We supply tooling to makers of face masks and light textile goods. Their robots and fixed stations need a small air-driven cutting shear that trims ear-loop elastic, thread, tape and fine soft wire.

1. Volume: 1,200 a year.
2. Reach: the tips open at least 18 mm, and one stroke cuts tape up to 25 mm wide.
3. Force: at least 25 N on a strand at the middle of the blades, at the lowest air pressure.
4. Air: filtered, 0.4 to 0.6 MPa, normally 0.5 and never above 0.7. It comes through one tube from the customer's 3/2 valve. The tube's fitting has an M5 thread up to 4.5 mm long. Parts under pressure must stand 1.0 MPa.
5. Speed: shut and open again within 0.5 s.
6. When the air is vented the shear opens by itself, even if work has jammed against one blade.
7. Wear must not open a gap between the blades from one service to the next.
8. Mounting: a flat bracket with two M6 screws 30 mm apart, on either broad side of the tool. The bracket may be longer than our mounting face.
9. Size: at most 45 by 40 mm across and 145 mm long, without the fitting. Mass: at most 260 g.
10. A fitter changes the blades at the bench with hand tools.
11. Surroundings: dry, indoors, 5 to 40 °C, with lint in the air. The customer guards the blades.
12. Cost: at most 60 euros for parts and assembly.
13. We are a small machine-building firm with CNC mills and lathes. Subcontractors nearby offer casting, moulding, sheet work, heat treatment, grinding, plating and springs, and we buy catalogue pneumatics and fasteners.

## Design

**What the cut asks for**

1. *Blade length and opening.* I make the blades 40 mm from pivot to tip and open each by 18°. Each edge lies 2 mm off the pivot's centre, so the mouth is 2 × (40 sin 18° − 2 cos 18°) = 21 mm. The open edges cross 6.5 mm above the pivot and end 38.7 mm above it. That leaves 32 mm for the 25 mm tape.

2. *Torque.* 25 N at 20 mm from the pivot is 0.5 N m on each blade, after springs and friction, at 0.4 MPa.

**Two blades that share the push**

3. *Both blades move.* A guillotine needs an anvil beyond the strand, which is awkward inside an ear loop, and slideways that collect lint. A single moving blade is simpler, but its drive would push the rod sideways at every cut. Two blades on one pivot balance each other and close on the tool's axis. Both are the same part turned over, which also helps the cost.

4. *A bought pin cylinder of 16 mm bore and 10 mm stroke.* It gives 0.4 × 201 mm² = 80 N at the lowest pressure, 101 N at 0.5 MPa and 141 N at 0.7 MPa. Each blade turns 16°, or 0.28 rad. Less about 8 N for the return spring, the mean torque at 0.4 MPa is 72/2 × 10/0.28 = 1.3 N m a blade. The opening spring and friction still come off that. A 10 mm bore gives 31 N, or 23 N after the same spring, hence 0.41 N m, or 20 N at mid-edge before those losses. It fails. A 15 mm bore gives 71 N, which falls further short when the ramps run at 9° of friction, as point 6 shows. A body larger than M22 has no room, because the M6 holes pass only 15 − 2.5 − 11 = 1.5 mm from its thread.

**From a straight push to a squeeze**

5. *A forked cam.* The blades cross at the pivot, and a flat fork squeezes their tails together with two ramps. Links would need extra pins, each with its own play. The fork is one flat piece, and the finished head simply drops onto it.

6. *Ramps at 23° from the axis.* At 15° the same stroke turns each blade less than 10°, and the mouth shrinks to about 12 mm. At 35° the torque with open blades at 0.4 MPa is 40/sin 35° × 7.3 = 0.51 N m, or 25 N at mid-edge before losses, and the opening spring alone takes that down to 20 N. At 23° the ramp is also well above the friction angle of greased steel, about 6° to 9°, so the fork can back out of a jam. When the edges cross at their middle, 9° of friction leaves each blade (15.1 − 17.7 tan 9°)/(2 × (sin 23° + tan 9° cos 23°)) = 11.5 N mm for each newton of thrust. At 0.4 MPa the return spring takes 9 N and the seal about 3 N, which leaves 68 N. The opening spring then takes 172 N mm and the blade's friction up to 70 N mm. Ramp and strand also press the blade on its journal with about 86 N, which at the same friction takes 86 × 4 × tan 9° = 54 N mm. So the strand gets (68 × 11.5 − 172 − 70 − 54)/20 = 24 N. A 15 mm bore, with 73 N on the journal, would leave (59 × 11.5 − 172 − 70 − 46)/20 = 19.5 N.

7. *A guide post for the uneven case.* If work blocks one blade at 0.7 MPa, the fork is pushed aside with about 141/tan(23° + 9°) = 226 N, or 218 N after the return spring. At 6° of friction it would be 246 N, and the stresses below an eighth higher. The rod should not carry that. Two fingers on the fork run on a post in the rear plate, close to the height where the tails bear. With the front blade blocked the load acts 4.0 mm from the root of the 3.44 mm neck: 218 × 4.0/4.0 mm³ = 218 MPa. The post's 4.56 mm undercut at the plate sees 218 × 9.5/9.3 mm³ = 223 MPa. Both are low for quenched and tempered 42CrMo4, which yields at about 900 MPa, even if the sharp corners double them. With the blades open, one finger, 2.5 mm wide, sees 218 × 11.2/5.2 mm³ = 470 MPa, well below the yield of 450 HB plate, about 1,100 MPa. The neck has 0.06 mm of play in the slot, so it also keeps the fork from turning.

**Keeping the edges together**

8. *A sprung pivot.* A plain bolted pivot loosens as it wears. Here the blades turn on a hardened journal between bronze washers, and a wave spring presses the stack together with (3.76 − 2.47) × 22 = 28 N. The nylon-insert nut is turned back 30° from its seat. A further quarter turn changes the force by only 4 N. Each wiping face leans 0.05 mm toward the other blade at the tip, so the edges touch where they cross.

9. *Opening without air.* A torsion spring round the pivot spacer hooks into both tails. It gives each blade about 115 N mm open and 190 N mm shut, against an estimated 55 to 70 N mm of friction. The cylinder's own spring returns the rod.

**A frame from a block and two plates**

10. *Not one solid clevis.* Milling a 17 mm gap some 47 mm deep from solid wastes metal and time, and it hides the pivot. The cost aim decides for a short milled block with two flat plates of 1.5 mm. Aluminium keeps the block at 47 g; steel would make it about 137 g and break the mass limit.

11. *Mounting face.* The block is 35 mm deep and the cylinder nut 32 mm over its corners, so a longer flat bracket clears the nut. The M6 holes are tapped from both sides.

12. *Plates.* The rear plate carries pivot and post, so it is S355, which has a higher yield strength than 304. The front plate is 304, with a notch 17.5 mm wide that leaves the locknut within reach of a socket.

13. *Air.* A 0.4 mm orifice screw sits on the port's floor, behind the fitting's 4.5 mm. It holds a free stroke to an estimated 370 mm/s at 0.7 MPa; the cylinder bears 500. There are no cables.

**How the pieces are made**

At 1,200 a year, casting or stamping tools would be slow to pay back.
- Block: milled from 6061-T6, anodised.
- Plates: laser cut and countersunk. Small-head M4 screws are needed, because an ordinary head would sink through 1.5 mm.
- Blades: laser cut from 420 stainless, hardened, then ground on faces, bore and bevels.
- Fork: laser cut from 450 HB wear plate. Only ramps, slot, underside and foot ends are milled. The faces stay as rolled, so the post's groove accepts a plate up to 0.8 mm thicker.
- Rod end, post, spacer and bush: turned. The rod end gets a milled step, and the spacer's journal is case-hardened and ground.
- Thrust washers: laser cut from phosphor bronze.
- Opening spring: wound from spring wire.
- Bought: cylinder, nuts, orifice screw, wave spring, standoffs, screws and the plain washer.

**Putting it together and servicing it**

1. Fit orifice screw, nuts and rod end to the cylinder and screw it into the block.
2. Stand the fork on the rod end's step, with its screw loose.
3. Build the head on the rear plate: spacer, post, standoffs, opening spring, a thrust washer, both blades, the second thrust washer, bush, wave spring, plain washer and locknut. The tails' elbows rest on the standoffs, 1.4° past open, so the head holds together.
4. Grease the ramps and slot, lower the head onto the fork and screw the rear plate to the block.
5. Set the cylinder's depth for 1.4 mm of overlap at the tips; 1 mm of depth changes it by 2 mm. Make a trial cut and lock the nuts.
6. Tighten the fork's screw, now that the post has lined the fork up, and fit the front plate.

To change blades, take the tool off its bracket and undo the four lower screws. The head lifts off and the cylinder's setting stays. Taking off the front plate and the locknut then frees the blades.

**Check against the brief**

- Volume: the processes suit 1,200 a year without special tooling.
- Mouth 18 mm: met, 21 mm. Tape 25 mm wide: met on edge length, 32 mm; the cut itself is to be tested, as are cuts in elastic, thread and fine soft wire.
- 25 N at 0.4 MPa: not assured. Estimated 32 N with well-greased ramps, at about 6° of friction, but only 24 N at 9°; to be tested. Before release the opening spring must be wound up 10° less. That takes 23 N mm off each blade, which leaves (68 × 11.5 − 149 − 70 − 55)/20 = 25 N at 9°, and the open blades still get 92 N mm against up to 70 of friction. The model still has the full 50° of preload. Even with 10° less there is no margin for the estimates, so a slightly smaller ramp angle, which trades spare mouth for force, must be worked out too.
- Air connection: the orifice screw leaves 7.5 − 3 = 4.5 mm, exactly the longest thread, so only the fitting's gasket gives clearance; the tolerances must be worked out, and the screw shortened if they don't fit. 1.0 MPa: the cylinder's thinnest wall sees only 1.0 × 16/(2 × 1.75) = 4.6 MPa, and brass yields above 100; its seals and ends are to be tested.
- 0.5 s: estimated 0.34 s, to be tested.
- Opens when vented: provided for by both springs; opening from a jam is to be tested.
- No gap from wear: taken up by the wave spring; life to be tested.
- Mounting: met, on both sides, with M6 threads 30 mm apart.
- Size: met, 39 by 35 by 130 mm with the blades shut, of 45 by 40 by 145.
- Mass: estimated at 229 g, added up by piece. This is under 260 g; to be weighed.
- Bench service with hand tools: met, with screwdrivers and a socket.
- Surroundings: suitable when dry, but the rear plate must be kept oiled, and lint will stick to the greased ramps; running in lint is to be tested. Grease and cylinder seals must be chosen for 5 to 40 °C.
- 60 euros: not costed; parts and assembly must be priced before release. The bought cylinder, flat-cut parts and identical blades serve it.

I accept some trade-offs. The pivot hangs from one thin plate. That one stays open: the plate's stress and tilt with one blade blocked at 0.7 MPa must be worked out, and the plate thickened if they are too high. The overlap is set by hand. The tool has no sensor to confirm a cut. An emergency stop leaves bare edges open, so the customer's guard is essential.

design.py (build123d, millimetres) builds the pieces and their assembly, and ends with product, the parts list, where each made piece names the folder of its shop programs. Its other words: bodies: what moves as one, the first standing still; joints: a tree, each at 0 in the pose drawn; flexible: thin and springy; stops: copies that meet at the end of a range; followers: pushed along until they touch; springs: their two ends; order: each copy with the way it comes from, and how far; show: about six seconds of the product at work; stands: false if it is held, hung or bolted down; mounted: what a wall, door or bench holds; yearly: how many are made in a year; spec: the ratings, loads, sizes and flows of such a product; drives: what moves each axis; tools: tool points with their payload.

FILE: design.py
"""Pneumatic shear end effector: a bought pin cylinder pushes a guided fork, whose ramps squeeze the crossed tails of two blades on a sprung pivot."""

from math import acos, atan2, cos, degrees, hypot, pi, radians, sin, tan

from build123d import *


# Threads, as (major diameter, pitch)
M3, M4, M5, M6, M22 = (3, 0.5), (4, 0.7), (5, 0.8), (6, 1), (22, 1.5)

# Block
BLOCK_W, BLOCK_D, BLOCK_H = 39, 35, 15.5
TONGUE_H = 8  # the tongue is as wide as the plates
GAP = 17  # thickness of the tongue, length of the standoffs
BLOCK_CHAMFER = 0.5
MOUNT_PITCH = 30  # host face: two M6 holes
MOUNT_THREAD = 12  # drilled through, and tapped so deep from both faces
MOUTH = 0.3  # lead-in of tapped holes, bores and spigots
SEAT_THREAD, TAP_LEAD = 10, 2.5  # full M22 x 1.5 thread, and pitches of run-out beyond it; the cylinder enters 7.5 and can be set deeper by the fork's overrun
SEAT_CORE = 16.5  # its core hole runs out through both shoulders, under the plates
PASSAGE_D = 10.5  # for the rod end and its nut

# Side plates, measured from the block's shoulder
PLATE_W, PLATE_T = 38, 1.5
PLATE_FOOT, PLATE_TOP = 0.3, 55
PLATE_TOP_R, PLATE_FOOT_R, PLATE_EDGE = 4.5, 1, 0.3
NOTCH_W, NOTCH_DEPTH, NOTCH_R = 17.5, 13, 1
LOWER_PITCH, LOWER_AT = 17, 4.5
UPPER_PITCH, UPPER_AT = 31, 50
PIVOT_AT = 49
LOWER_HOLE, LOWER_SINK, LOWER_HEAD, LOWER_LENGTH = 4.5, 6.6, 6, 8
UPPER_HOLE, UPPER_SINK, UPPER_HEAD, UPPER_LENGTH = 3.4, 5.2, 5, 6
STANDOFF_AF, STANDOFF_SINK = 4.7, 3.8
SCREW_TURN = 20  # where the cross recesses stand; the rear screws mirror the front ones

# Blade, about its pivot, with the cutting edge along +y and the wiping face on z = 0
BLADE_T = 2
OPEN = 18  # each edge from the cylinder's axis
EDGE_X, BACK_X = 2, -8.3
BLADE_L, TAPER_FROM, TIP_X = 40, 24.5, -2.8
TIP_R, TAPER_R, THROAT_R = 3.5, 10, 0.5
HUB_R = 6
FACE_BEVEL, FACE_BEVEL_FROM, EDGE_T = 12, 5.2, 0.8  # long shallow bevel: angle, start, thickness left at the edge
EDGE_BEVEL, EDGE_BEVEL_FROM = 60, 6  # cutting bevel
BOW, BOW_FROM = 0.05, 6  # from the throat on, the wiping face leans toward the other blade, so that the edges meet only where they cross
NOSE, NOSE_R = (6.5, -20.8), 2  # the tail's end, which rides on the fork
ELBOW_DROP, ELBOW_R = 2, 1  # off the fork, the tail's elbow stops on the standoff, 1.4 degrees past open
CROOK, CROOK_R = (6.2, -4), 1  # from the pivot, with the blades open; it clears the fork's fingers when they are shut
HOOK, HOOK_HOLE = (10.5, -7.5), 1.5  # for the opening spring, measured likewise

# Pivot. The wave spring in the bush presses the blades together with 28 N and takes up wear: 6.5 N between the edges at their middle, 3.7 N at the tips.
PIVOT_D, JOURNAL_D, JOURNAL_L = 8, 7.96, 6.3  # the journal reaches into the bush
THRUST_D, THRUST_BORE, THRUST_T = 11, 8.2, 1
SPACER_D = 12  # the arbor of the opening spring
SPIGOT_HOLE, SPIGOT_D, SPIGOT_L = 7, 6.96, 1.3  # locates the spacer in the rear plate
BOLT_CLEAR, BOLT_RUN_OUT = 5.2, 1.5  # the spacer is bored clear inside its journal, and where the bolt's thread runs out
UNDERCUT = (0.2, 0.5)  # depth and width at the spacer's shoulders
BUSH_L = 4.2
BUSH_RECESS, BUSH_POCKET = 1, 2.4  # for the journal's end and for the wave spring
WAVE_OUT, WAVE_IN, WAVE_FREE, WAVE_RATE = 7.6, 6, 3.76, 22  # crest-to-crest wave spring for a bore of 8 and a shaft of 5; N/mm
BACK_OFF = 30  # degrees: the locknut is run down until its washer seats on the bush, then turned back so far; a quarter turn more takes off only 4 N
BOLT_L = 25  # its button head lies behind the rear plate; threadlocker holds it in the spacer

# Opening spring: a torsion spring round the spacer, hooked into both tails, which closing winds tighter.
# It gives each blade 115 N mm open and 190 shut, against 55 to 70 of friction; the wire bends between 720 and 1190 MPa.
WIRE, COIL_D, COIL_PITCH, COIL_TURNS = 1.2, 14.4, 1.25, 3  # mean diameter; whole turns
COIL_PLAY, HOOK_R, HOOK_PROUD = 0.1, 2.5, 0.5  # from the rear plate; bend; beyond the blade
WIND_UP = 50  # degrees of preload with the blades open

# Pin cylinder, bought, from its rear face
BORE_D, STROKE = 16, 10  # a bore of 15 would leave less than 20 N, and this one 24 N, on the strand at 4 bar with 9 degrees of friction on the ramps
WORKING_BAR, MOST_BAR = 5, 7
BODY_L, BODY_AF = 32.5, 20
TAIL_D, TAIL_L, TAIL_EDGE = 19.5, 10, 1
THREAD_LEAD = 1
ROD_D, ROD_OUT, ROD_THREAD, ROD_LEAD = 6, 14, 12, 0.5
PORT_DEPTH, INLET_D = 7.5, 3  # the installer's fitting takes the first 4.5
RESTRICTOR_L, ORIFICE_D = 3, 0.4  # seated on the port's floor: a free stroke ends at 315 mm/s at 5 bar and 370 at 7, of the 500 that the cylinder bears
BORE_FLOOR, PISTON_L, BOSS_D, BOSS_L, COLLAR_L, RUNNING_PLAY = 8.5, 4, 9, 6.5, 3.5, 0.04  # its inside
BREATHER_D, BREATHER_AT = 1, 5.2
RETURN_OUT, RETURN_IN, RETURN_FORCES = 13.5, 11.9, (4.4, 10.8)  # its own spring: N when home and when out
NUT_AF, NUT_T, NUT_CORNERS, NUT_FACE = 28, 8, 32, 27.5
JAM_AF, JAM_T, JAM_CORNERS, JAM_FACE = 24, 4.5, 26.5, 23
BODY_TURN = 15  # where the flats of the body and the jam nut come to stand

# Fork: a flat profile, from its underside
FORK_T, FOOT_L, FOOT_H, FOOT_CHAMFER, FOOT_CHAMFER_ARC = 5, 39, 5, 0.4, 120
FORK_OVER = 0.8  # its faces stay as rolled, and the plate may be so much thicker (EN 10029 class A)
FORK_LIFT = 0.3  # above the tongue when the piston is home
RAMP = 23  # from the cylinder's axis; ramps and slot are greased
HORN_H, HORN_TIP = 24.5, 0.8
HORN_ROOT, HORN_R = 12, 2
FINGERS_W, FINGERS_H, SLOT_W = 8.5, 23.5, 3.5  # two fingers between the horns run on the guide post
OVERRUN = 1.2  # room in the slot beyond the stroke
FORK_SCREW_AT, FORK_SCREW_HOLE, FORK_SCREW_L = 3.5, 3.4, 8

# Rod end: the fork stands on its step and is screwed to its ear
ROD_END_D, ROD_END_GRIP, ROD_END_TAP, EAR_H = 10, 6.5, 8.3, 6.5  # it goes 6.5 onto the rod

# Guide post, on the rear plate at the height where the tails bear on the ramps.
# When work blocks one blade, the fork's side force goes into it and so into the frame. Its neck in the slot keeps the fork from turning.
POST_AT, POST_D, POST_HEAD = 30.5, 8, 1.5  # from the block's shoulder
NECK_D, NECK_PLAY = 3.44, 0.5  # each flange stands so far from the thickest fork, whose rear face the rod end sets
POST_HOLE, POST_SPIGOT_D, POST_LEAD = 5, 4.96, 0.2  # locates the post in the rear plate
STUD_L, STUD_RELIEF = 6, (3, 1.3)  # M4, from the plate's inner face

# Heights above the cylinder's rear face
BLOCK_Z = 25
SHOULDER_Z = BLOCK_Z + BLOCK_H
PIVOT_Z = SHOULDER_Z + PIVOT_AT
FORK_Z = SHOULDER_Z + TONGUE_H + FORK_LIFT
POST_Z = SHOULDER_Z + POST_AT
ROD_TOP = BODY_L + ROD_OUT
ROD_END_Z = ROD_TOP - ROD_END_GRIP
STEP_H = FORK_Z - ROD_END_Z
COLLAR_Z = BODY_L - COLLAR_L
SEAT_TAP = SEAT_THREAD + TAP_LEAD * M22[1]
SLOT_END = POST_Z - FORK_Z - STROKE - OVERRUN

# Distances from the middle plane, along the pivot
THRUST_OUT = BLADE_T + THRUST_T
SPACER_L = GAP / 2 - THRUST_OUT
WAVE_SEAT = THRUST_OUT + BUSH_L - BUSH_POCKET
WAVE_FITTED = BUSH_POCKET + M5[1] * BACK_OFF / 360
WASHER_IN = WAVE_SEAT + WAVE_FITTED
POST_L = (GAP - FORK_T) / 2 - NECK_PLAY
NECK_L = FORK_T + FORK_OVER + 2 * NECK_PLAY
PLATE_OUT = GAP / 2 + PLATE_T


def turned(point, angle):
    """A point of the plane, turned about the origin."""
    x, y = point
    a = radians(angle)
    return x * cos(a) - y * sin(a), x * sin(a) + y * cos(a)


def tangent_from(point, radius):
    """Where a line from the point touches the circle about the origin, anticlockwise of the point."""
    return turned((radius, 0), degrees(atan2(point[1], point[0]) + acos(radius / hypot(*point))))


def pair(pitch, at):
    return [(-pitch / 2, at), (pitch / 2, at)]


def front(x, out, z, turn=0):
    """A place so far in front of the middle plane, with the piece's z toward the viewer and its y up."""
    return Location((x, -out, z), (90, 0, turn))


def rear(x, out, z, turn=0):
    """The same behind the middle plane, facing back."""
    return Rot(0, 0, 180) * front(x, out, z, turn)


def core(thread):
    """Diameter of the tap drill."""
    return thread[0] - thread[1]


# The ramp touches the tail's nose when the blades are open and the piston is home.
NOSE_X, NOSE_Y = turned(NOSE, OPEN)
CUT_X, CUT_Y = turned((EDGE_X, BLADE_L / 2), OPEN)  # the middle of the edge
RAMP_REACH = NOSE_X * cos(radians(RAMP)) - NOSE_Y * sin(radians(RAMP))
SWING = degrees(acos((RAMP_REACH - STROKE * sin(radians(RAMP))) / hypot(*NOSE))) + degrees(atan2(NOSE_Y, NOSE_X)) + RAMP  # 16 degrees a blade: the tips close from 21 apart to 1.4 of overlap


def ramp_x(height):
    """Half the width of the fork's mouth at a height above its underside."""
    return (RAMP_REACH + NOSE_R + (FORK_Z + height - PIVOT_Z) * sin(radians(RAMP))) / cos(radians(RAMP))


def near(shapes, *points):
    """Of the vertices, the one nearest to each point."""
    return [shapes.sort_by_distance(p)[0] for p in points]


def hexagon(across_flats, height, corners=None, face=None):
    """A hexagon on z = 0 with a corner on +x, chamfered at 30 degrees on both faces."""
    outer = (corners or across_flats / cos(radians(30)) + 0.1) / 2
    inner = (face or across_flats - 0.1) / 2
    drop = (outer - inner) * tan(radians(30))
    with BuildPart() as blank:
        with BuildSketch():
            RegularPolygon(across_flats / 2, 6, major_radius=False)
        extrude(amount=height)
        with BuildSketch(Plane.XZ):
            Polygon((0, 0), (inner, 0), (outer, drop), (outer, height - drop), (inner, height), (0, height), align=None)
        revolve(axis=Axis.Z, mode=Mode.INTERSECT)
    return blank.part


MOUNT_HOLES, TONGUE_HOLES = pair(MOUNT_PITCH, BLOCK_H / 2), pair(LOWER_PITCH, BLOCK_H + LOWER_AT)


def make_block():
    with BuildPart() as block:
        with BuildSketch() as base:
            Rectangle(BLOCK_W, BLOCK_D)
            chamfer(base.vertices(), BLOCK_CHAMFER)
        extrude(amount=BLOCK_H)
        chamfer(block.edges().group_by(Axis.Z)[0], BLOCK_CHAMFER)
        with BuildSketch(Plane.YZ):
            with Locations(*pair(BLOCK_D, BLOCK_H)):
                RegularPolygon(BLOCK_CHAMFER, 4)
        extrude(amount=BLOCK_W, both=True, mode=Mode.SUBTRACT)
        with BuildSketch(Plane.XY.offset(BLOCK_H)):
            Rectangle(PLATE_W, GAP)
        extrude(amount=TONGUE_H)
        chamfer(block.edges().group_by(Axis.Z)[-1], BLOCK_CHAMFER)
        # Seat of the cylinder and passage of its rod
        with Locations(Rot(180, 0, 0)):
            CounterSinkHole(M22[0] / 2, M22[0] / 2 + MOUTH, SEAT_TAP, 90)
            Hole(core(M22) / 2, SEAT_CORE)
        with Locations((0, 0, BLOCK_H + TONGUE_H)):
            CounterSinkHole(PASSAGE_D / 2, PASSAGE_D / 2 + MOUTH, counter_sink_angle=90)
        # Host face: two M6 holes
        with Locations(*[side(x, BLOCK_D / 2, z) for side in (front, rear) for x, z in MOUNT_HOLES]):
            CounterSinkHole(M6[0] / 2, M6[0] / 2 + MOUTH, MOUNT_THREAD, 90)
            Hole(core(M6) / 2, BLOCK_D)
        # M4 holes through the tongue, for both plates
        with Locations(*[side(x, GAP / 2, z) for side in (front, rear) for x, z in TONGUE_HOLES]):
            CounterSinkHole(M4[0] / 2, M4[0] / 2 + MOUTH, GAP, 90)
    return block.part


def plate_outline(notched):
    with BuildSketch() as outline:
        with Locations((0, PLATE_FOOT)):
            Rectangle(PLATE_W, PLATE_TOP - PLATE_FOOT, align=(Align.CENTER, Align.MIN))
        fillet(outline.vertices().group_by(Axis.Y)[-1], PLATE_TOP_R)
        fillet(outline.vertices().group_by(Axis.Y)[0], PLATE_FOOT_R)
        if notched:
            with Locations((0, PLATE_TOP)):
                SlotOverall(2 * NOTCH_DEPTH, NOTCH_W, rotation=90, mode=Mode.SUBTRACT)
            fillet(near(outline.vertices(), *pair(NOTCH_W, PLATE_TOP)), NOTCH_R)
    return outline.sketch


PLATE_HOLES = [(pair(LOWER_PITCH, LOWER_AT), LOWER_HOLE, LOWER_SINK), (pair(UPPER_PITCH, UPPER_AT), UPPER_HOLE, UPPER_SINK)]


REAR_HOLES = [(PIVOT_AT, SPIGOT_HOLE), (POST_AT, POST_HOLE)]


def side_plate(notched):
    """A plate with its inner face on z = 0. The front one clears the locknut; the rear one carries the pivot and the guide post."""
    with BuildPart() as plate:
        extrude(plate_outline(notched), amount=PLATE_T)
        chamfer(plate.edges().group_by(Axis.Z)[-1], PLATE_EDGE)
        for places, hole, sink in PLATE_HOLES:
            with Locations(*[(x, y, PLATE_T) for x, y in places]):
                CounterSinkHole(hole / 2, sink / 2, counter_sink_angle=90)
        if not notched:
            for at, hole in REAR_HOLES:
                with Locations((0, at, PLATE_T)):
                    Hole(hole / 2)
    return plate.part


def make_front_plate():
    return side_plate(notched=True)


def make_rear_plate():
    return side_plate(notched=False)


def blade_outline(nose_stock=0):
    # The tail is laid out upright, as it stands with the blades open.
    elbow = (NOSE_X + NOSE_R, -ELBOW_DROP)
    x, y = tangent_from((CROOK[0] - NOSE_X, CROOK[1] - NOSE_Y), NOSE_R)
    with BuildSketch() as tail:
        Polygon((0, 0), (0, CROOK[1]), CROOK, (NOSE_X + x, NOSE_Y + y), (NOSE_X + NOSE_R, NOSE_Y), elbow, tangent_from(elbow, HUB_R), align=None)
        with Locations((NOSE_X, NOSE_Y)):
            Circle(NOSE_R + nose_stock)
        fillet(near(tail.vertices(), elbow), ELBOW_R)
    tip, knee, heel = (TIP_X, BLADE_L), (BACK_X, TAPER_FROM), (BACK_X, 0)
    with BuildSketch() as outline:
        Polygon((EDGE_X, 0), (EDGE_X, BLADE_L), tip, knee, heel, tangent_from(heel, HUB_R), align=None)
        fillet(near(outline.vertices(), tip), TIP_R)
        fillet(near(outline.vertices(), knee), TAPER_R)
        fillet(near(outline.vertices(), heel), HUB_R)
        Circle(HUB_R)
        add(tail.sketch, rotation=-OPEN)
        fillet(near(outline.vertices(), (EDGE_X, HUB_R)), THROAT_R)
        fillet(outline.vertices().sort_by_distance(turned(CROOK, -OPEN))[:2], CROOK_R)
    return outline.sketch


BEVELS = ((FACE_BEVEL, EDGE_T, FACE_BEVEL_FROM), (EDGE_BEVEL, -BOW, EDGE_BEVEL_FROM))


def make_blade():
    with BuildPart() as blade:
        with BuildSketch(Plane.XY.offset(BLADE_T)):
            add(blade_outline())
        extrude(amount=-2 * BLADE_T)
        with BuildSketch(Plane.YZ):
            Polygon((-BLADE_L, 0), (-BLADE_L, -BLADE_T), (BLADE_L, -BLADE_T), (BLADE_L, -BOW), (BOW_FROM, 0), align=None)
        extrude(amount=BLADE_L, both=True, mode=Mode.SUBTRACT)
        Hole(PIVOT_D / 2)
        with Locations(turned(HOOK, -OPEN)):
            Hole(HOOK_HOLE / 2)
        for angle, rise, start in BEVELS:
            run = (BLADE_T - rise) / tan(radians(angle))
            with BuildSketch(Plane.XZ.offset(-start)):
                Polygon((EDGE_X, rise), (EDGE_X + HUB_R, rise), (EDGE_X + HUB_R, BLADE_T), (EDGE_X - run, BLADE_T), align=None)
            extrude(amount=-BLADE_L, mode=Mode.SUBTRACT)
    return blade.part


def fork_outline(stock=0):
    """The foot, both horns with their ramps, and the fingers with the guide slot between them."""
    shift, reach = stock / cos(radians(RAMP)), FOOT_L / 2 + stock
    finger, ramp_top, root = (FINGERS_W / 2, FINGERS_H), (ramp_x(HORN_H) - shift, HORN_H), (HORN_ROOT, FOOT_H)
    vee = (FINGERS_W / 2, (FINGERS_W / 2 - ramp_x(0) + shift) / tan(radians(RAMP)))
    with BuildSketch() as room:
        Polygon(vee, ramp_top, finger, align=None)
        fillet(near(room.vertices(), vee), NOSE_R - stock / 2)
    with BuildSketch() as outline:
        Polygon((0, -stock), (reach, -stock), (reach, FOOT_H), root, (ramp_x(HORN_H) + HORN_TIP, HORN_H), ramp_top, finger, (0, FINGERS_H), align=None)
        fillet(near(outline.vertices(), root), HORN_R)
        add(room.sketch, mode=Mode.SUBTRACT)
        mirror(about=Plane.YZ)
        with Locations((0, FINGERS_H)):
            SlotCenterToCenter(2 * (FINGERS_H - SLOT_END), SLOT_W - 2 * stock, rotation=90, mode=Mode.SUBTRACT)
        if not stock:
            chamfer(near(outline.vertices(), *pair(SLOT_W, FINGERS_H)), MOUTH)
    return outline.sketch


def make_fork():
    with BuildPart() as fork:
        with BuildSketch(Plane.XZ):
            add(fork_outline())
            with Locations((0, FORK_SCREW_AT)):
                Circle(FORK_SCREW_HOLE / 2, mode=Mode.SUBTRACT)
        extrude(amount=FORK_T / 2, both=True)
        with BuildSketch():
            SlotOverall(FOOT_L, FORK_T)
        extrude(amount=HORN_H, mode=Mode.INTERSECT)
        for way in (1, -1):
            x, y = turned((way, 0), -FOOT_CHAMFER_ARC / 2)
            end = Plane(origin=(way * (FOOT_L - FORK_T) / 2, 0, FOOT_H), x_dir=(x, y, 0), z_dir=(y, -x, 0))
            with BuildSketch(end):
                with Locations((FORK_T / 2, 0)):
                    RegularPolygon(FOOT_CHAMFER, 4)
            revolve(axis=Axis(end.origin, (0, 0, 1)), revolution_arc=FOOT_CHAMFER_ARC, mode=Mode.SUBTRACT)
    return fork.part


def turned_solid(outside, inside):
    """A solid of revolution between two half sections, each of (radius, height) from the foot upward."""
    with BuildPart() as solid:
        with BuildSketch(Plane.XZ):
            Polygon(*outside, *reversed(inside), align=None)
        revolve(axis=Axis.Z)
    return solid.part


ROD_END_OUTSIDE = [(ROD_END_D / 2 - MOUTH, 0), (ROD_END_D / 2, MOUTH), (ROD_END_D / 2, STEP_H + EAR_H)]


def make_rod_end():
    with BuildPart() as end:
        add(turned_solid(ROD_END_OUTSIDE, [(0, 0), (0, STEP_H + EAR_H)]))
        with BuildSketch(Plane.XY.offset(STEP_H)):
            with Locations((0, FORK_T / 2)):
                Rectangle(2 * ROD_END_D, ROD_END_D, align=(Align.CENTER, Align.MAX))
        extrude(amount=EAR_H, mode=Mode.SUBTRACT)
        with Locations(Rot(180, 0, 0)):
            CounterSinkHole(M5[0] / 2, M5[0] / 2 + MOUTH, ROD_END_TAP, 90)
            Hole(core(M5) / 2)
        with Locations(front(0, -FORK_T / 2, STEP_H + FORK_SCREW_AT)):
            Hole(M3[0] / 2)
    return end.part


POST_TOP = POST_L + NECK_L + POST_HEAD
POST_OUTSIDE = [(M4[0] / 2 - ROD_LEAD, -STUD_L), (M4[0] / 2, ROD_LEAD - STUD_L), (M4[0] / 2, -SPIGOT_L), (POST_SPIGOT_D / 2 - POST_LEAD, -SPIGOT_L),
                (POST_SPIGOT_D / 2, POST_LEAD - SPIGOT_L), (POST_SPIGOT_D / 2, 0), (POST_D / 2, 0), (POST_D / 2, POST_TOP)]


def make_guide_post():
    """Its body stands on the rear plate at z = 0; the fork's fingers run in the groove round its neck."""
    with BuildPart() as post:
        add(turned_solid(POST_OUTSIDE, [(0, -STUD_L), (0, POST_TOP)]))
        with BuildSketch(Plane.XZ):
            with Locations((NECK_D / 2, POST_L)):
                Rectangle(POST_D, NECK_L, align=Align.MIN)
            with Locations((POST_D / 2, POST_L), (POST_D / 2, POST_L + NECK_L)):
                RegularPolygon(MOUTH, 4)
            with Locations((STUD_RELIEF[0] / 2, -SPIGOT_L)):
                Rectangle(POST_D, STUD_RELIEF[1], align=(Align.MIN, Align.MAX))
            with Locations((POST_SPIGOT_D / 2 - UNDERCUT[0], 0)):
                Rectangle(POST_D, UNDERCUT[1], align=(Align.MIN, Align.MAX))
        revolve(axis=Axis.Z, mode=Mode.SUBTRACT)
    return post.part


def make_pivot_spacer():
    """Its body stands on the rear plate at z = 0; the blades turn on the journal above it."""
    top = SPACER_L + JOURNAL_L
    with BuildPart() as spacer:
        with BuildSketch():
            Circle(SPACER_D / 2)
        extrude(amount=SPACER_L)
        with BuildSketch(Plane.XY.offset(SPACER_L)):
            Circle(JOURNAL_D / 2)
        extrude(amount=JOURNAL_L)
        with BuildSketch():
            Circle(SPIGOT_D / 2)
        extrude(amount=-SPIGOT_L)
        ends = spacer.edges().group_by(Axis.Z)
        chamfer(ends[0] + ends[-1], MOUTH)
        depth, width = UNDERCUT
        with BuildSketch(Plane.XZ):
            with Locations((JOURNAL_D / 2 - depth, SPACER_L), (SPIGOT_D / 2 - depth, -width)):
                Rectangle(2 * depth, width, align=Align.MIN)
        revolve(axis=Axis.Z, mode=Mode.SUBTRACT)
        with Locations((0, 0, top)):
            CounterBoreHole(M5[0] / 2, BOLT_CLEAR / 2, JOURNAL_L)
        with Locations(Location((0, 0, -SPIGOT_L), (180, 0, 0))):
            Hole(BOLT_CLEAR / 2, BOLT_RUN_OUT)
    return spacer.part


def ring(outside, bore, height):
    with BuildPart() as piece:
        with BuildSketch():
            Circle(outside / 2)
            Circle(bore / 2, mode=Mode.SUBTRACT)
        extrude(amount=height)
    return piece.part


def make_thrust_washer():
    return ring(THRUST_D, THRUST_BORE, THRUST_T)


def make_pivot_bush():
    """The journal's end centres it from behind; the wave spring sits in its front pocket."""
    with BuildPart() as bush:
        with BuildSketch():
            Circle(THRUST_D / 2)
        extrude(amount=BUSH_L)
        with Locations((0, 0, BUSH_L)):
            CounterBoreHole(BOLT_CLEAR / 2, THRUST_BORE / 2, BUSH_POCKET)
        with Locations(Rot(180, 0, 0)):
            Hole(THRUST_BORE / 2, BUSH_RECESS)
        ends = bush.edges().filter_by(GeomType.CIRCLE).group_by(Axis.Z)
        chamfer(ends[0] + ends[-1], MOUTH)
    return bush.part


# Each leg leaves the coil on a tangent, leaning outward, and runs to its hook.
LEG_ROOT = tangent_from(HOOK, COIL_D / 2)
LEG_LEAN = degrees(atan2(LEG_ROOT[1], LEG_ROOT[0]))
LEG_L = hypot(HOOK[0] - LEG_ROOT[0], HOOK[1] - LEG_ROOT[1])
COIL_ANGLE = 360 * COIL_TURNS + 180 - 2 * LEG_LEAN
COIL_FOOT = COIL_PLAY + (WIRE - GAP) / 2
COIL_TOP = COIL_FOOT + COIL_PITCH * COIL_ANGLE / 360
HOOK_TIPS = [(-HOOK[0], HOOK[1], HOOK_PROUD), (*HOOK, BLADE_T + HOOK_PROUD)]


def make_opening_spring():
    """About the pivot, with the blades' wiping plane on z = 0. It is wound left-handed, from the rear blade's hook to the front blade's."""
    with BuildPart() as spring:
        with BuildLine() as wire:
            coil = Helix(COIL_PITCH, COIL_TOP - COIL_FOOT, COIL_D / 2, lefthand=True, mode=Mode.PRIVATE)
            add(Pos(0, 0, COIL_FOOT) * Rot(0, 0, 180 - LEG_LEAN) * coil)
            for way, z, tip in zip((-1, 1), (COIL_FOOT, COIL_TOP), HOOK_TIPS):
                FilletPolyline((way * LEG_ROOT[0], LEG_ROOT[1], z), (*tip[:2], z), tip, radius=HOOK_R)
        with BuildSketch(Plane.XY.offset(HOOK_PROUD)):
            with Locations(HOOK_TIPS[0][:2]):
                Circle(WIRE / 2)
        sweep(path=wire.wire(), transition=Transition.TRANSFORMED)
    return spring.part


# Bought parts
WASHER = (10, 5.3, 1)  # ISO 7089 M5
M5_AF, THIN_NUT_T = 8, 2.5  # ISO 4035 M5
M4_AF, M4_NUT_T = 7, 3.2  # ISO 4032 M4


def make_cylinder_body():
    """The M22 thread runs over the corners of the hexagon. Air port: M5 x 0.8 in the flat rear face, for a fitting with a gasket."""
    outside = [(TAIL_D / 2, 0), (TAIL_D / 2, TAIL_L), (M22[0] / 2, TAIL_L + (M22[0] - TAIL_D) / 2), (M22[0] / 2, BODY_L - THREAD_LEAD), (M22[0] / 2 - THREAD_LEAD, BODY_L)]
    inside = [(M5[0] / 2, 0), (M5[0] / 2, PORT_DEPTH), (INLET_D / 2, PORT_DEPTH), (INLET_D / 2, BORE_FLOOR),
              (BORE_D / 2, BORE_FLOOR), (BORE_D / 2, COLLAR_Z), (ROD_D / 2, COLLAR_Z), (ROD_D / 2, BODY_L)]
    with BuildPart() as body:
        with BuildSketch():
            RegularPolygon(BODY_AF / 2, 6, major_radius=False)
        extrude(amount=BODY_L)
        add(turned_solid(outside, inside), mode=Mode.INTERSECT)
        fillet(body.edges().group_by(Axis.Z)[0].sort_by(SortBy.RADIUS)[-1], TAIL_EDGE)
        with Locations((BREATHER_AT, 0, BODY_L)):
            Hole(BREATHER_D / 2, COLLAR_L)
    return body.part


def make_piston():
    """The cylinder's moving part; its seal is left out"""
    land, rod, top = (BORE_D - RUNNING_PLAY) / 2, (ROD_D - RUNNING_PLAY) / 2, ROD_TOP - BORE_FLOOR
    return turned_solid([(land, 0), (land, PISTON_L), (BOSS_D / 2, PISTON_L), (BOSS_D / 2, PISTON_L + BOSS_L), (rod, PISTON_L + BOSS_L), (rod, top - ROD_THREAD - ROD_LEAD),
                         (M5[0] / 2, top - ROD_THREAD), (M5[0] / 2, top - ROD_LEAD), (M5[0] / 2 - ROD_LEAD, top)], [(0, 0), (0, top)])


def make_return_spring():
    return ring(RETURN_OUT, RETURN_IN, COLLAR_Z - BORE_FLOOR - PISTON_L)


def make_restrictor():
    key, key_depth = 2.5, 1.8
    with BuildPart() as screw:
        add(ring(M5[0], ORIFICE_D, RESTRICTOR_L))
        with BuildSketch():
            RegularPolygon(key / 2, 6, major_radius=False)
        extrude(amount=key_depth, mode=Mode.SUBTRACT)
    return screw.part


def make_wave_spring():
    return ring(WAVE_OUT, WAVE_IN, WAVE_FITTED)


def make_washer():
    return ring(*WASHER)


def nut(thread, across_flats, height, corners=None, face=None):
    with BuildPart() as piece:
        add(hexagon(across_flats, height, corners, face))
        Hole(thread[0] / 2)
    return piece.part


def make_cylinder_nut():
    return nut(M22, NUT_AF, NUT_T, NUT_CORNERS, NUT_FACE)


def make_jam_nut():
    return nut(M22, JAM_AF, JAM_T, JAM_CORNERS, JAM_FACE)


def make_rod_nut():
    return nut(M5, M5_AF, THIN_NUT_T)


def make_post_nut():
    return nut(M4, M4_AF, M4_NUT_T)


def make_fork_screw():
    head_d, head_h, key, key_depth = 5.5, 3, 2.5, 1.65  # ISO 4762 M3
    with BuildPart() as screw:
        add(turned_solid([(M3[0] / 2, -FORK_SCREW_L), (M3[0] / 2, 0), (head_d / 2, 0), (head_d / 2, head_h)], [(0, -FORK_SCREW_L), (0, head_h)]))
        ends = screw.edges().group_by(Axis.Z)
        chamfer(ends[0] + ends[-1], MOUTH)
        with BuildSketch(Plane.XY.offset(head_h)):
            RegularPolygon(key / 2, 6, major_radius=False)
        extrude(amount=-key_depth, mode=Mode.SUBTRACT)
    return screw.part


def make_standoff():
    with BuildPart() as standoff:
        add(hexagon(STANDOFF_AF, GAP))
        with Locations((0, 0, GAP), Rot(180, 0, 0)):
            CounterSinkHole(M3[0] / 2, STANDOFF_SINK / 2, counter_sink_angle=90)
    return standoff.part


def make_locknut():
    hexagon_h, crown_d, crown_h, insert_d = 4.7, 7.5, 1.5, 5.6  # ISO 7040 M5
    with BuildPart() as locknut:
        add(hexagon(M5_AF, hexagon_h))
        with BuildSketch(Plane.XY.offset(hexagon_h)):
            Circle(crown_d / 2)
        extrude(amount=crown_h)
        fillet(locknut.edges().group_by(Axis.Z)[-1], 0.6)
        with Locations((0, 0, hexagon_h + crown_h)):
            CounterBoreHole(M5[0] / 2, insert_d / 2, 0.4)
    return locknut.part


def make_pivot_bolt():
    head_d, rim, head_h, crown_d, key, key_depth = 9.5, 0.4, 2.75, 3.8, 3, 2  # ISO 7380 M5
    with BuildPart() as bolt:
        with BuildSketch(Plane.XZ):
            with BuildLine():
                Polyline((crown_d / 2, head_h), (0, head_h), (0, -BOLT_L), (M5[0] / 2 - 0.6, -BOLT_L), (M5[0] / 2, 0.6 - BOLT_L), (M5[0] / 2, 0), (head_d / 2, 0), (head_d / 2, rim))
                RadiusArc((head_d / 2, rim), (crown_d / 2, head_h), -5.5)
            make_face()
        revolve(axis=Axis.Z)
        with BuildSketch(Plane.XY.offset(head_h)):
            RegularPolygon(key / 2, 6, major_radius=False)
        extrude(amount=-key_depth, mode=Mode.SUBTRACT)
    return bolt.part


def countersunk_screw(thread, head, sink, length):
    """A small-head screw with a cross recess; z = 0 is the face of the plate that it is sunk in."""
    r, top = thread[0] / 2, -0.05
    recess = 0.7 * head
    with BuildPart() as cross:
        with BuildSketch(Plane.XZ):
            Polygon((0, 0), (0, -0.55 * recess), (0.15 * recess, -0.5 * recess), (recess / 2, 0), align=None)
        revolve(axis=Axis.Z)
        with BuildSketch():
            Rectangle(recess, 0.22 * recess)
            Rectangle(0.22 * recess, recess)
            RegularPolygon(0.33 * recess, 4)
        extrude(amount=-recess, mode=Mode.INTERSECT)
    with BuildPart() as screw:
        with BuildSketch(Plane.XZ):
            Polygon((0, top), (0, -length), (r - 0.3, -length), (r, 0.3 - length), (r, r - sink / 2), (head / 2, (head - sink) / 2), (head / 2, top), align=None)
        revolve(axis=Axis.Z)
        add(cross.part, mode=Mode.SUBTRACT)
    return screw.part


def make_lower_screw():
    return countersunk_screw(M4, LOWER_HEAD, LOWER_SINK, LOWER_LENGTH)


def make_upper_screw():
    return countersunk_screw(M3, UPPER_HEAD, UPPER_SINK, UPPER_LENGTH)


def thread(size, male, start, end):
    return {"male": male, "d": size[0], "pitch": size[1], "from": start, "to": end}


def axial(size, male, start, end):
    return [thread(size, male, [0, 0, start], [0, 0, end])]


def thrust(bar):
    """Newtons on the piston."""
    return round(bar / 10 * pi * BORE_D**2 / 4)


CYLINDER = "pin cylinder, bore {}, stroke {}, single-acting with a return spring of {} to {} N, body M22x1.5, rod M5, port M5".format(BORE_D, STROKE, *RETURN_FORCES)
UP, DOWN, FRONT, BACK = [0, 0, 1], [0, 0, -1], [0, -1, 0], [0, 1, 0]

if __name__ == "__main__":
    blade, thrust_washer, standoff = make_blade(), make_thrust_washer(), make_standoff()
    lower_screw, upper_screw = make_lower_screw(), make_upper_screw()
    lower, upper = pair(LOWER_PITCH, SHOULDER_Z + LOWER_AT), pair(UPPER_PITCH, SHOULDER_Z + UPPER_AT)
    assembly = Compound(children=[
        Location((0, 0, BLOCK_Z)) * make_block(),  # Block-1
        Location((0, 0, 0), (0, 0, BODY_TURN - 90)) * make_cylinder_body(),  # Cylinder body-1
        Location((0, 0, BLOCK_Z - NUT_T), (0, 0, 90)) * make_cylinder_nut(),  # Cylinder nut-1
        Location((0, 0, BLOCK_Z - NUT_T - JAM_T), (0, 0, BODY_TURN - 90)) * make_jam_nut(),  # Jam nut-1
        Location((0, 0, BORE_FLOOR)) * make_piston(),  # Piston-1
        Location((0, 0, BORE_FLOOR + PISTON_L)) * make_return_spring(),  # Return spring-1
        Location((0, 0, PORT_DEPTH - RESTRICTOR_L)) * make_restrictor(),  # Restrictor-1
        Location((0, 0, ROD_END_Z - THIN_NUT_T)) * make_rod_nut(),  # Rod nut-1
        Location((0, 0, ROD_END_Z)) * make_rod_end(),  # Rod end-1
        Location((0, 0, FORK_Z)) * make_fork(),  # Fork-1
        front(0, FORK_T / 2, FORK_Z + FORK_SCREW_AT) * make_fork_screw(),  # Fork screw-1
        front(0, -GAP / 2, POST_Z) * make_guide_post(),  # Guide post-1
        rear(0, PLATE_OUT, POST_Z) * make_post_nut(),  # Post nut-1
        front(0, GAP / 2, SHOULDER_Z) * make_front_plate(),  # Front plate-1
        rear(0, GAP / 2, SHOULDER_Z) * make_rear_plate(),  # Rear plate-1
        *[front(x, -GAP / 2, z) * standoff for x, z in upper],  # Standoff
        *[side(x, PLATE_OUT, z, SCREW_TURN) * lower_screw for side in (front, rear) for x, z in lower],  # Lower screw
        *[side(x, PLATE_OUT, z, SCREW_TURN) * upper_screw for side in (front, rear) for x, z in upper],  # Upper screw
        rear(0, PLATE_OUT, PIVOT_Z) * make_pivot_bolt(),  # Pivot bolt-1
        front(0, -GAP / 2, PIVOT_Z) * make_pivot_spacer(),  # Pivot spacer-1
        front(0, 0, PIVOT_Z, OPEN) * blade,  # Blade-1
        rear(0, 0, PIVOT_Z, OPEN) * blade,  # Blade-2
        *[side(0, BLADE_T, PIVOT_Z) * thrust_washer for side in (front, rear)],  # Thrust washer
        front(0, THRUST_OUT, PIVOT_Z) * make_pivot_bush(),  # Pivot bush-1
        front(0, WAVE_SEAT, PIVOT_Z) * make_wave_spring(),  # Wave spring-1
        front(0, WASHER_IN, PIVOT_Z) * make_washer(),  # Washer-1
        front(0, WASHER_IN + WASHER[2], PIVOT_Z) * make_locknut(),  # Locknut-1
        front(0, 0, PIVOT_Z) * make_opening_spring(),  # Opening spring-1
    ])

product = {
    "name": "Pneumatic shear end effector",
    "yearly": 1200,
    "pieces": {
        "Block": {"folder": "block", "material": "aluminium 6061-T6", "finish": "aluminium", "threads": [
            *axial(M22, False, 0, SEAT_TAP),
            *[thread(M6, False, [x, way * BLOCK_D / 2, z], [x, way * (BLOCK_D / 2 - MOUNT_THREAD), z]) for way in (-1, 1) for x, z in MOUNT_HOLES],
            *[thread(M4, False, [x, -GAP / 2, z], [x, GAP / 2, z]) for x, z in TONGUE_HOLES]]},
        "Front plate": {"folder": "front_plate", "material": "stainless steel 304", "finish": "stainless steel"},
        "Rear plate": {"folder": "rear_plate", "material": "structural steel S355", "finish": "blackened steel"},  # it carries the pivot and the guide post; kept oiled
        "Blade": {"folder": "blade", "material": "stainless steel 420", "finish": "stainless steel"},
        "Fork": {"folder": "fork", "material": "wear steel 450 HB", "finish": "nickel"},
        "Rod end": {"folder": "rod_end", "material": "free-cutting steel 11SMnPb30", "finish": "zinc steel", "threads": [
            *axial(M5, False, 0, ROD_END_TAP), thread(M3, False, [0, FORK_T / 2, STEP_H + FORK_SCREW_AT], [0, ROD_END_D / 2, STEP_H + FORK_SCREW_AT])]},
        "Guide post": {"folder": "guide_post", "material": "alloy steel 42CrMo4", "finish": "blackened steel", "threads": axial(M4, True, -STUD_L, -SPIGOT_L - STUD_RELIEF[1])},
        "Pivot spacer": {"folder": "pivot_spacer", "material": "case-hardening steel 16MnCr5", "finish": "blackened steel", "threads": axial(M5, False, BOLT_RUN_OUT - SPIGOT_L, SPACER_L)},
        "Thrust washer": {"folder": "thrust_washer", "material": "phosphor bronze", "finish": "bronze"},
        "Pivot bush": {"folder": "pivot_bush", "material": "stainless steel 303", "finish": "stainless steel"},
        "Opening spring": {"folder": "opening_spring", "material": "spring steel", "finish": "blackened steel", "flexible": True},
        "Cylinder body": {"bought": CYLINDER, "material": "brass", "finish": "nickel", "grams": 46, "threads": [*axial(M22, True, TAIL_L, BODY_L), *axial(M5, False, 0, PORT_DEPTH)]},
        "Piston": {"bought": CYLINDER, "material": "stainless steel", "finish": "stainless steel", "grams": 14, "threads": axial(M5, True, ROD_TOP - BORE_FLOOR - ROD_THREAD, ROD_TOP - BORE_FLOOR)},
        "Return spring": {"bought": CYLINDER, "material": "spring steel", "finish": "zinc steel", "grams": 1},
        "Restrictor": {"bought": f"orifice screw M5x{RESTRICTOR_L}, bore {ORIFICE_D}, hexagon socket", "material": "brass", "finish": "brass", "grams": 0.3, "threads": axial(M5, True, 0, RESTRICTOR_L)},
        "Wave spring": {"bought": f"crest-to-crest wave spring for bore 8 and shaft 5, free length {WAVE_FREE}, {WAVE_RATE} N/mm", "material": "spring steel", "finish": "blackened steel", "grams": 0.1},
        "Cylinder nut": {"bought": f"panel nut M22x1.5, {NUT_AF} across flats, {NUT_T} thick", "material": "aluminium", "finish": "aluminium", "grams": 6, "threads": axial(M22, False, 0, NUT_T)},
        "Jam nut": {"bought": "thin panel nut M22x1.5, 24 across flats", "material": "brass", "finish": "nickel", "grams": 4.5, "threads": axial(M22, False, 0, JAM_T)},
        "Rod nut": {"bought": "ISO4035 M5", "finish": "zinc steel"},
        "Fork screw": {"bought": f"ISO4762 M3x{FORK_SCREW_L}", "finish": "blackened steel"},  # with threadlocker
        "Post nut": {"bought": "ISO4032 M4", "finish": "zinc steel"},  # with threadlocker
        "Standoff": {"bought": f"hexagon standoff M3 x {GAP}, tapped through", "material": "brass", "finish": "brass", "grams": 1.7, "threads": axial(M3, False, 0, GAP)},
        "Lower screw": {"bought": "countersunk screw M4x8, small head 6, cross recess PH2, with locking patch", "material": "stainless steel 304", "finish": "stainless steel", "grams": 0.8,
                        "threads": axial(M4, True, (M4[0] - LOWER_SINK) / 2, -LOWER_LENGTH)},
        "Upper screw": {"bought": "countersunk screw M3x6, small head 5, cross recess PH1, with locking patch", "material": "stainless steel 304", "finish": "stainless steel", "grams": 0.35,
                        "threads": axial(M3, True, (M3[0] - UPPER_SINK) / 2, -UPPER_LENGTH)},
        "Pivot bolt": {"bought": f"ISO7380 M5x{BOLT_L}", "finish": "blackened steel"},
        "Washer": {"bought": "ISO7089 M5", "finish": "zinc steel"},
        "Locknut": {"bought": "ISO7040 M5", "finish": "zinc steel"},
    },
    "bodies": {
        "frame": ["Block-1"],
        "rod": ["Piston-1", "Rod nut-1", "Rod end-1", "Fork-1", "Fork screw-1"],
        "front blade": ["Blade-1"],
        "rear blade": ["Blade-2"],
    },
    "joints": [
        {"name": "stroke", "type": "slide", "on": "frame", "moves": "rod", "at": [0, 0, COLLAR_Z], "axis": [0, 0, 1], "range": [0, STROKE]},
        {"name": "front blade", "type": "hinge", "on": "frame", "moves": "front blade", "at": [0, -BLADE_T / 2, PIVOT_Z], "axis": [0, 1, 0], "range": [0, SWING]},
        {"name": "rear blade", "type": "hinge", "on": "frame", "moves": "rear blade", "at": [0, BLADE_T / 2, PIVOT_Z], "axis": [0, -1, 0], "range": [0, SWING]},
    ],
    "stops": [
        {"joint": "stroke", "at": 0, "between": ["Piston-1", "Cylinder body-1"]},
        {"joint": "stroke", "at": STROKE, "between": ["Piston-1", "Cylinder body-1"]},
    ],
    "followers": [
        {"joint": "front blade", "between": ["Blade-1", "Fork-1"], "toward": -1},
        {"joint": "rear blade", "between": ["Blade-2", "Fork-1"], "toward": -1},
    ],
    "springs": [
        {"copy": "Return spring-1", "from": ["rod", [0, 0, BORE_FLOOR + PISTON_L]], "to": ["frame", [0, 0, COLLAR_Z]]},
        {"copy": "Opening spring-1", **{end: [body, [x, -out, PIVOT_Z + up]] for end, body, (x, up, out) in zip(("from", "to"), ("rear blade", "front blade"), HOOK_TIPS)}},
    ],
    # Supply: filtered air at 5 bar (7 at most) from the host's normally closed 3/2 valve, into the M5 port; the restrictor there sets the speed both ways.
    # The tool has no cable, board or sensor. Vented, it springs open. The host guards the bare edges. The thrusts are gross, before springs and friction.
    "drives": [{"joint": "stroke", "by": ["Cylinder body-1", "Piston-1"], "rated": thrust(WORKING_BAR), "peak": thrust(MOST_BAR), "speed": 300}],
    "tools": [{"on": "Blade-1", "at": [CUT_X, 0, PIVOT_Z + CUT_Y], "payload_kg": 0}],  # it cuts, and carries nothing
    "order": [
        {"put": ["Block-1"]},
        {"group": "cylinder", "steps": [
            {"put": ["Cylinder body-1", "Piston-1", "Return spring-1"]},
            {"put": ["Restrictor-1"], "from": DOWN, "travel": 10},
            {"put": ["Jam nut-1"], "from": UP, "travel": 40},
            {"put": ["Cylinder nut-1"], "from": UP, "travel": 35},
            {"put": ["Rod nut-1"], "from": UP, "travel": 12},
            {"put": ["Rod end-1"], "from": UP, "travel": 10}]},
        {"put": ["@cylinder"], "from": DOWN, "travel": 35},  # a millimetre deeper gives the tips 2 mm more overlap; both nuts are locked after a trial cut
        {"put": ["Fork-1"], "from": FRONT, "travel": 15},
        {"put": ["Fork screw-1"], "from": FRONT, "travel": 12},  # drawn tight just before the front plate goes on, once the cylinder's nuts are locked and the guide post has lined the fork up
        {"group": "head", "steps": [
            {"put": ["Rear plate-1"]},
            {"put": ["Pivot spacer-1"], "from": FRONT, "travel": 6},
            {"put": ["Pivot bolt-1"], "from": BACK, "travel": 30},
            {"put": ["Guide post-1"], "from": FRONT, "travel": 10},
            {"put": ["Post nut-1"], "from": BACK, "travel": 8},
            {"put": ["Standoff-1", "Standoff-2"], "from": FRONT, "travel": 10},
            {"put": ["Upper screw-3", "Upper screw-4"], "from": BACK, "travel": 10},
            {"put": ["Opening spring-1"], "from": FRONT, "travel": 26},
            {"put": ["Thrust washer-2"], "from": FRONT, "travel": 22},
            {"put": ["Blade-2"], "from": FRONT, "travel": 22},
            {"put": ["Blade-1"], "from": FRONT, "travel": 20},  # the spring's free leg is held in until its hook is in the tail; both elbows then rest on the standoffs
            {"put": ["Thrust washer-1"], "from": FRONT, "travel": 18},
            {"put": ["Pivot bush-1"], "from": FRONT, "travel": 16},
            {"put": ["Wave spring-1"], "from": FRONT, "travel": 14},
            {"put": ["Washer-1"], "from": FRONT, "travel": 12},
            {"put": ["Locknut-1"], "from": FRONT, "travel": 12}]},
        {"put": ["@head"], "from": UP, "travel": 35},  # the post enters the slot, and the ramps take the tails off their stops
        {"put": ["Lower screw-3", "Lower screw-4"], "from": BACK, "travel": 12},
        {"put": ["Front plate-1"], "from": FRONT, "travel": 15},
        {"put": ["Lower screw-1", "Lower screw-2", "Upper screw-1", "Upper screw-2"], "from": FRONT, "travel": 12},
    ],
    "show": [
        {"move": {"stroke": STROKE}, "seconds": 1.5},
        {"move": {"stroke": 0}, "seconds": 1.5},
        *[{"move": {"stroke": to}, "seconds": 0.5} for to in (STROKE, 0) * 3],
    ],
    "stands": False,
    "mounted": ["Block-1"],
    "spec": {
        "size": [BLOCK_W, BLOCK_D, 128],
        "grams": 229,
        "mates": [["Cylinder body-1", "M5"], ["Block-1", "M6"], ["Block-1", f"holes {MOUNT_PITCH}"]],
        "flows": [{"of": "air", "bar": MOST_BAR, "in": [0, 0, 1], "out": [0, 0, (PORT_DEPTH + BORE_FLOOR) / 2], "bore": ORIFICE_D}],
        "loads": [{"in": "Cylinder body-1", "bar": 10}, {"joint": "stroke", "newtons": thrust(MOST_BAR)},
                  {"on": "Guide post-1", "newtons": 218, "way": [1, 0, 0], "at": [0, 0, POST_Z]}],  # one blade blocked wide open, at 7 bar
        # Net of all friction, mid-edge, with 6 degrees on the ramps and journal: 640 N mm a blade at 4 bar, 900 at 5 and 1160 at 6 (32 to 58 N on the strand); with 9 degrees, 485 at 4 bar (24 N)
        "work": [{"drive": "stroke", "by": "fluid", "out": joint, "travel": 16, "newtons": 900, "rated": thrust(WORKING_BAR)} for joint in ("front blade", "rear blade")],
    },
}
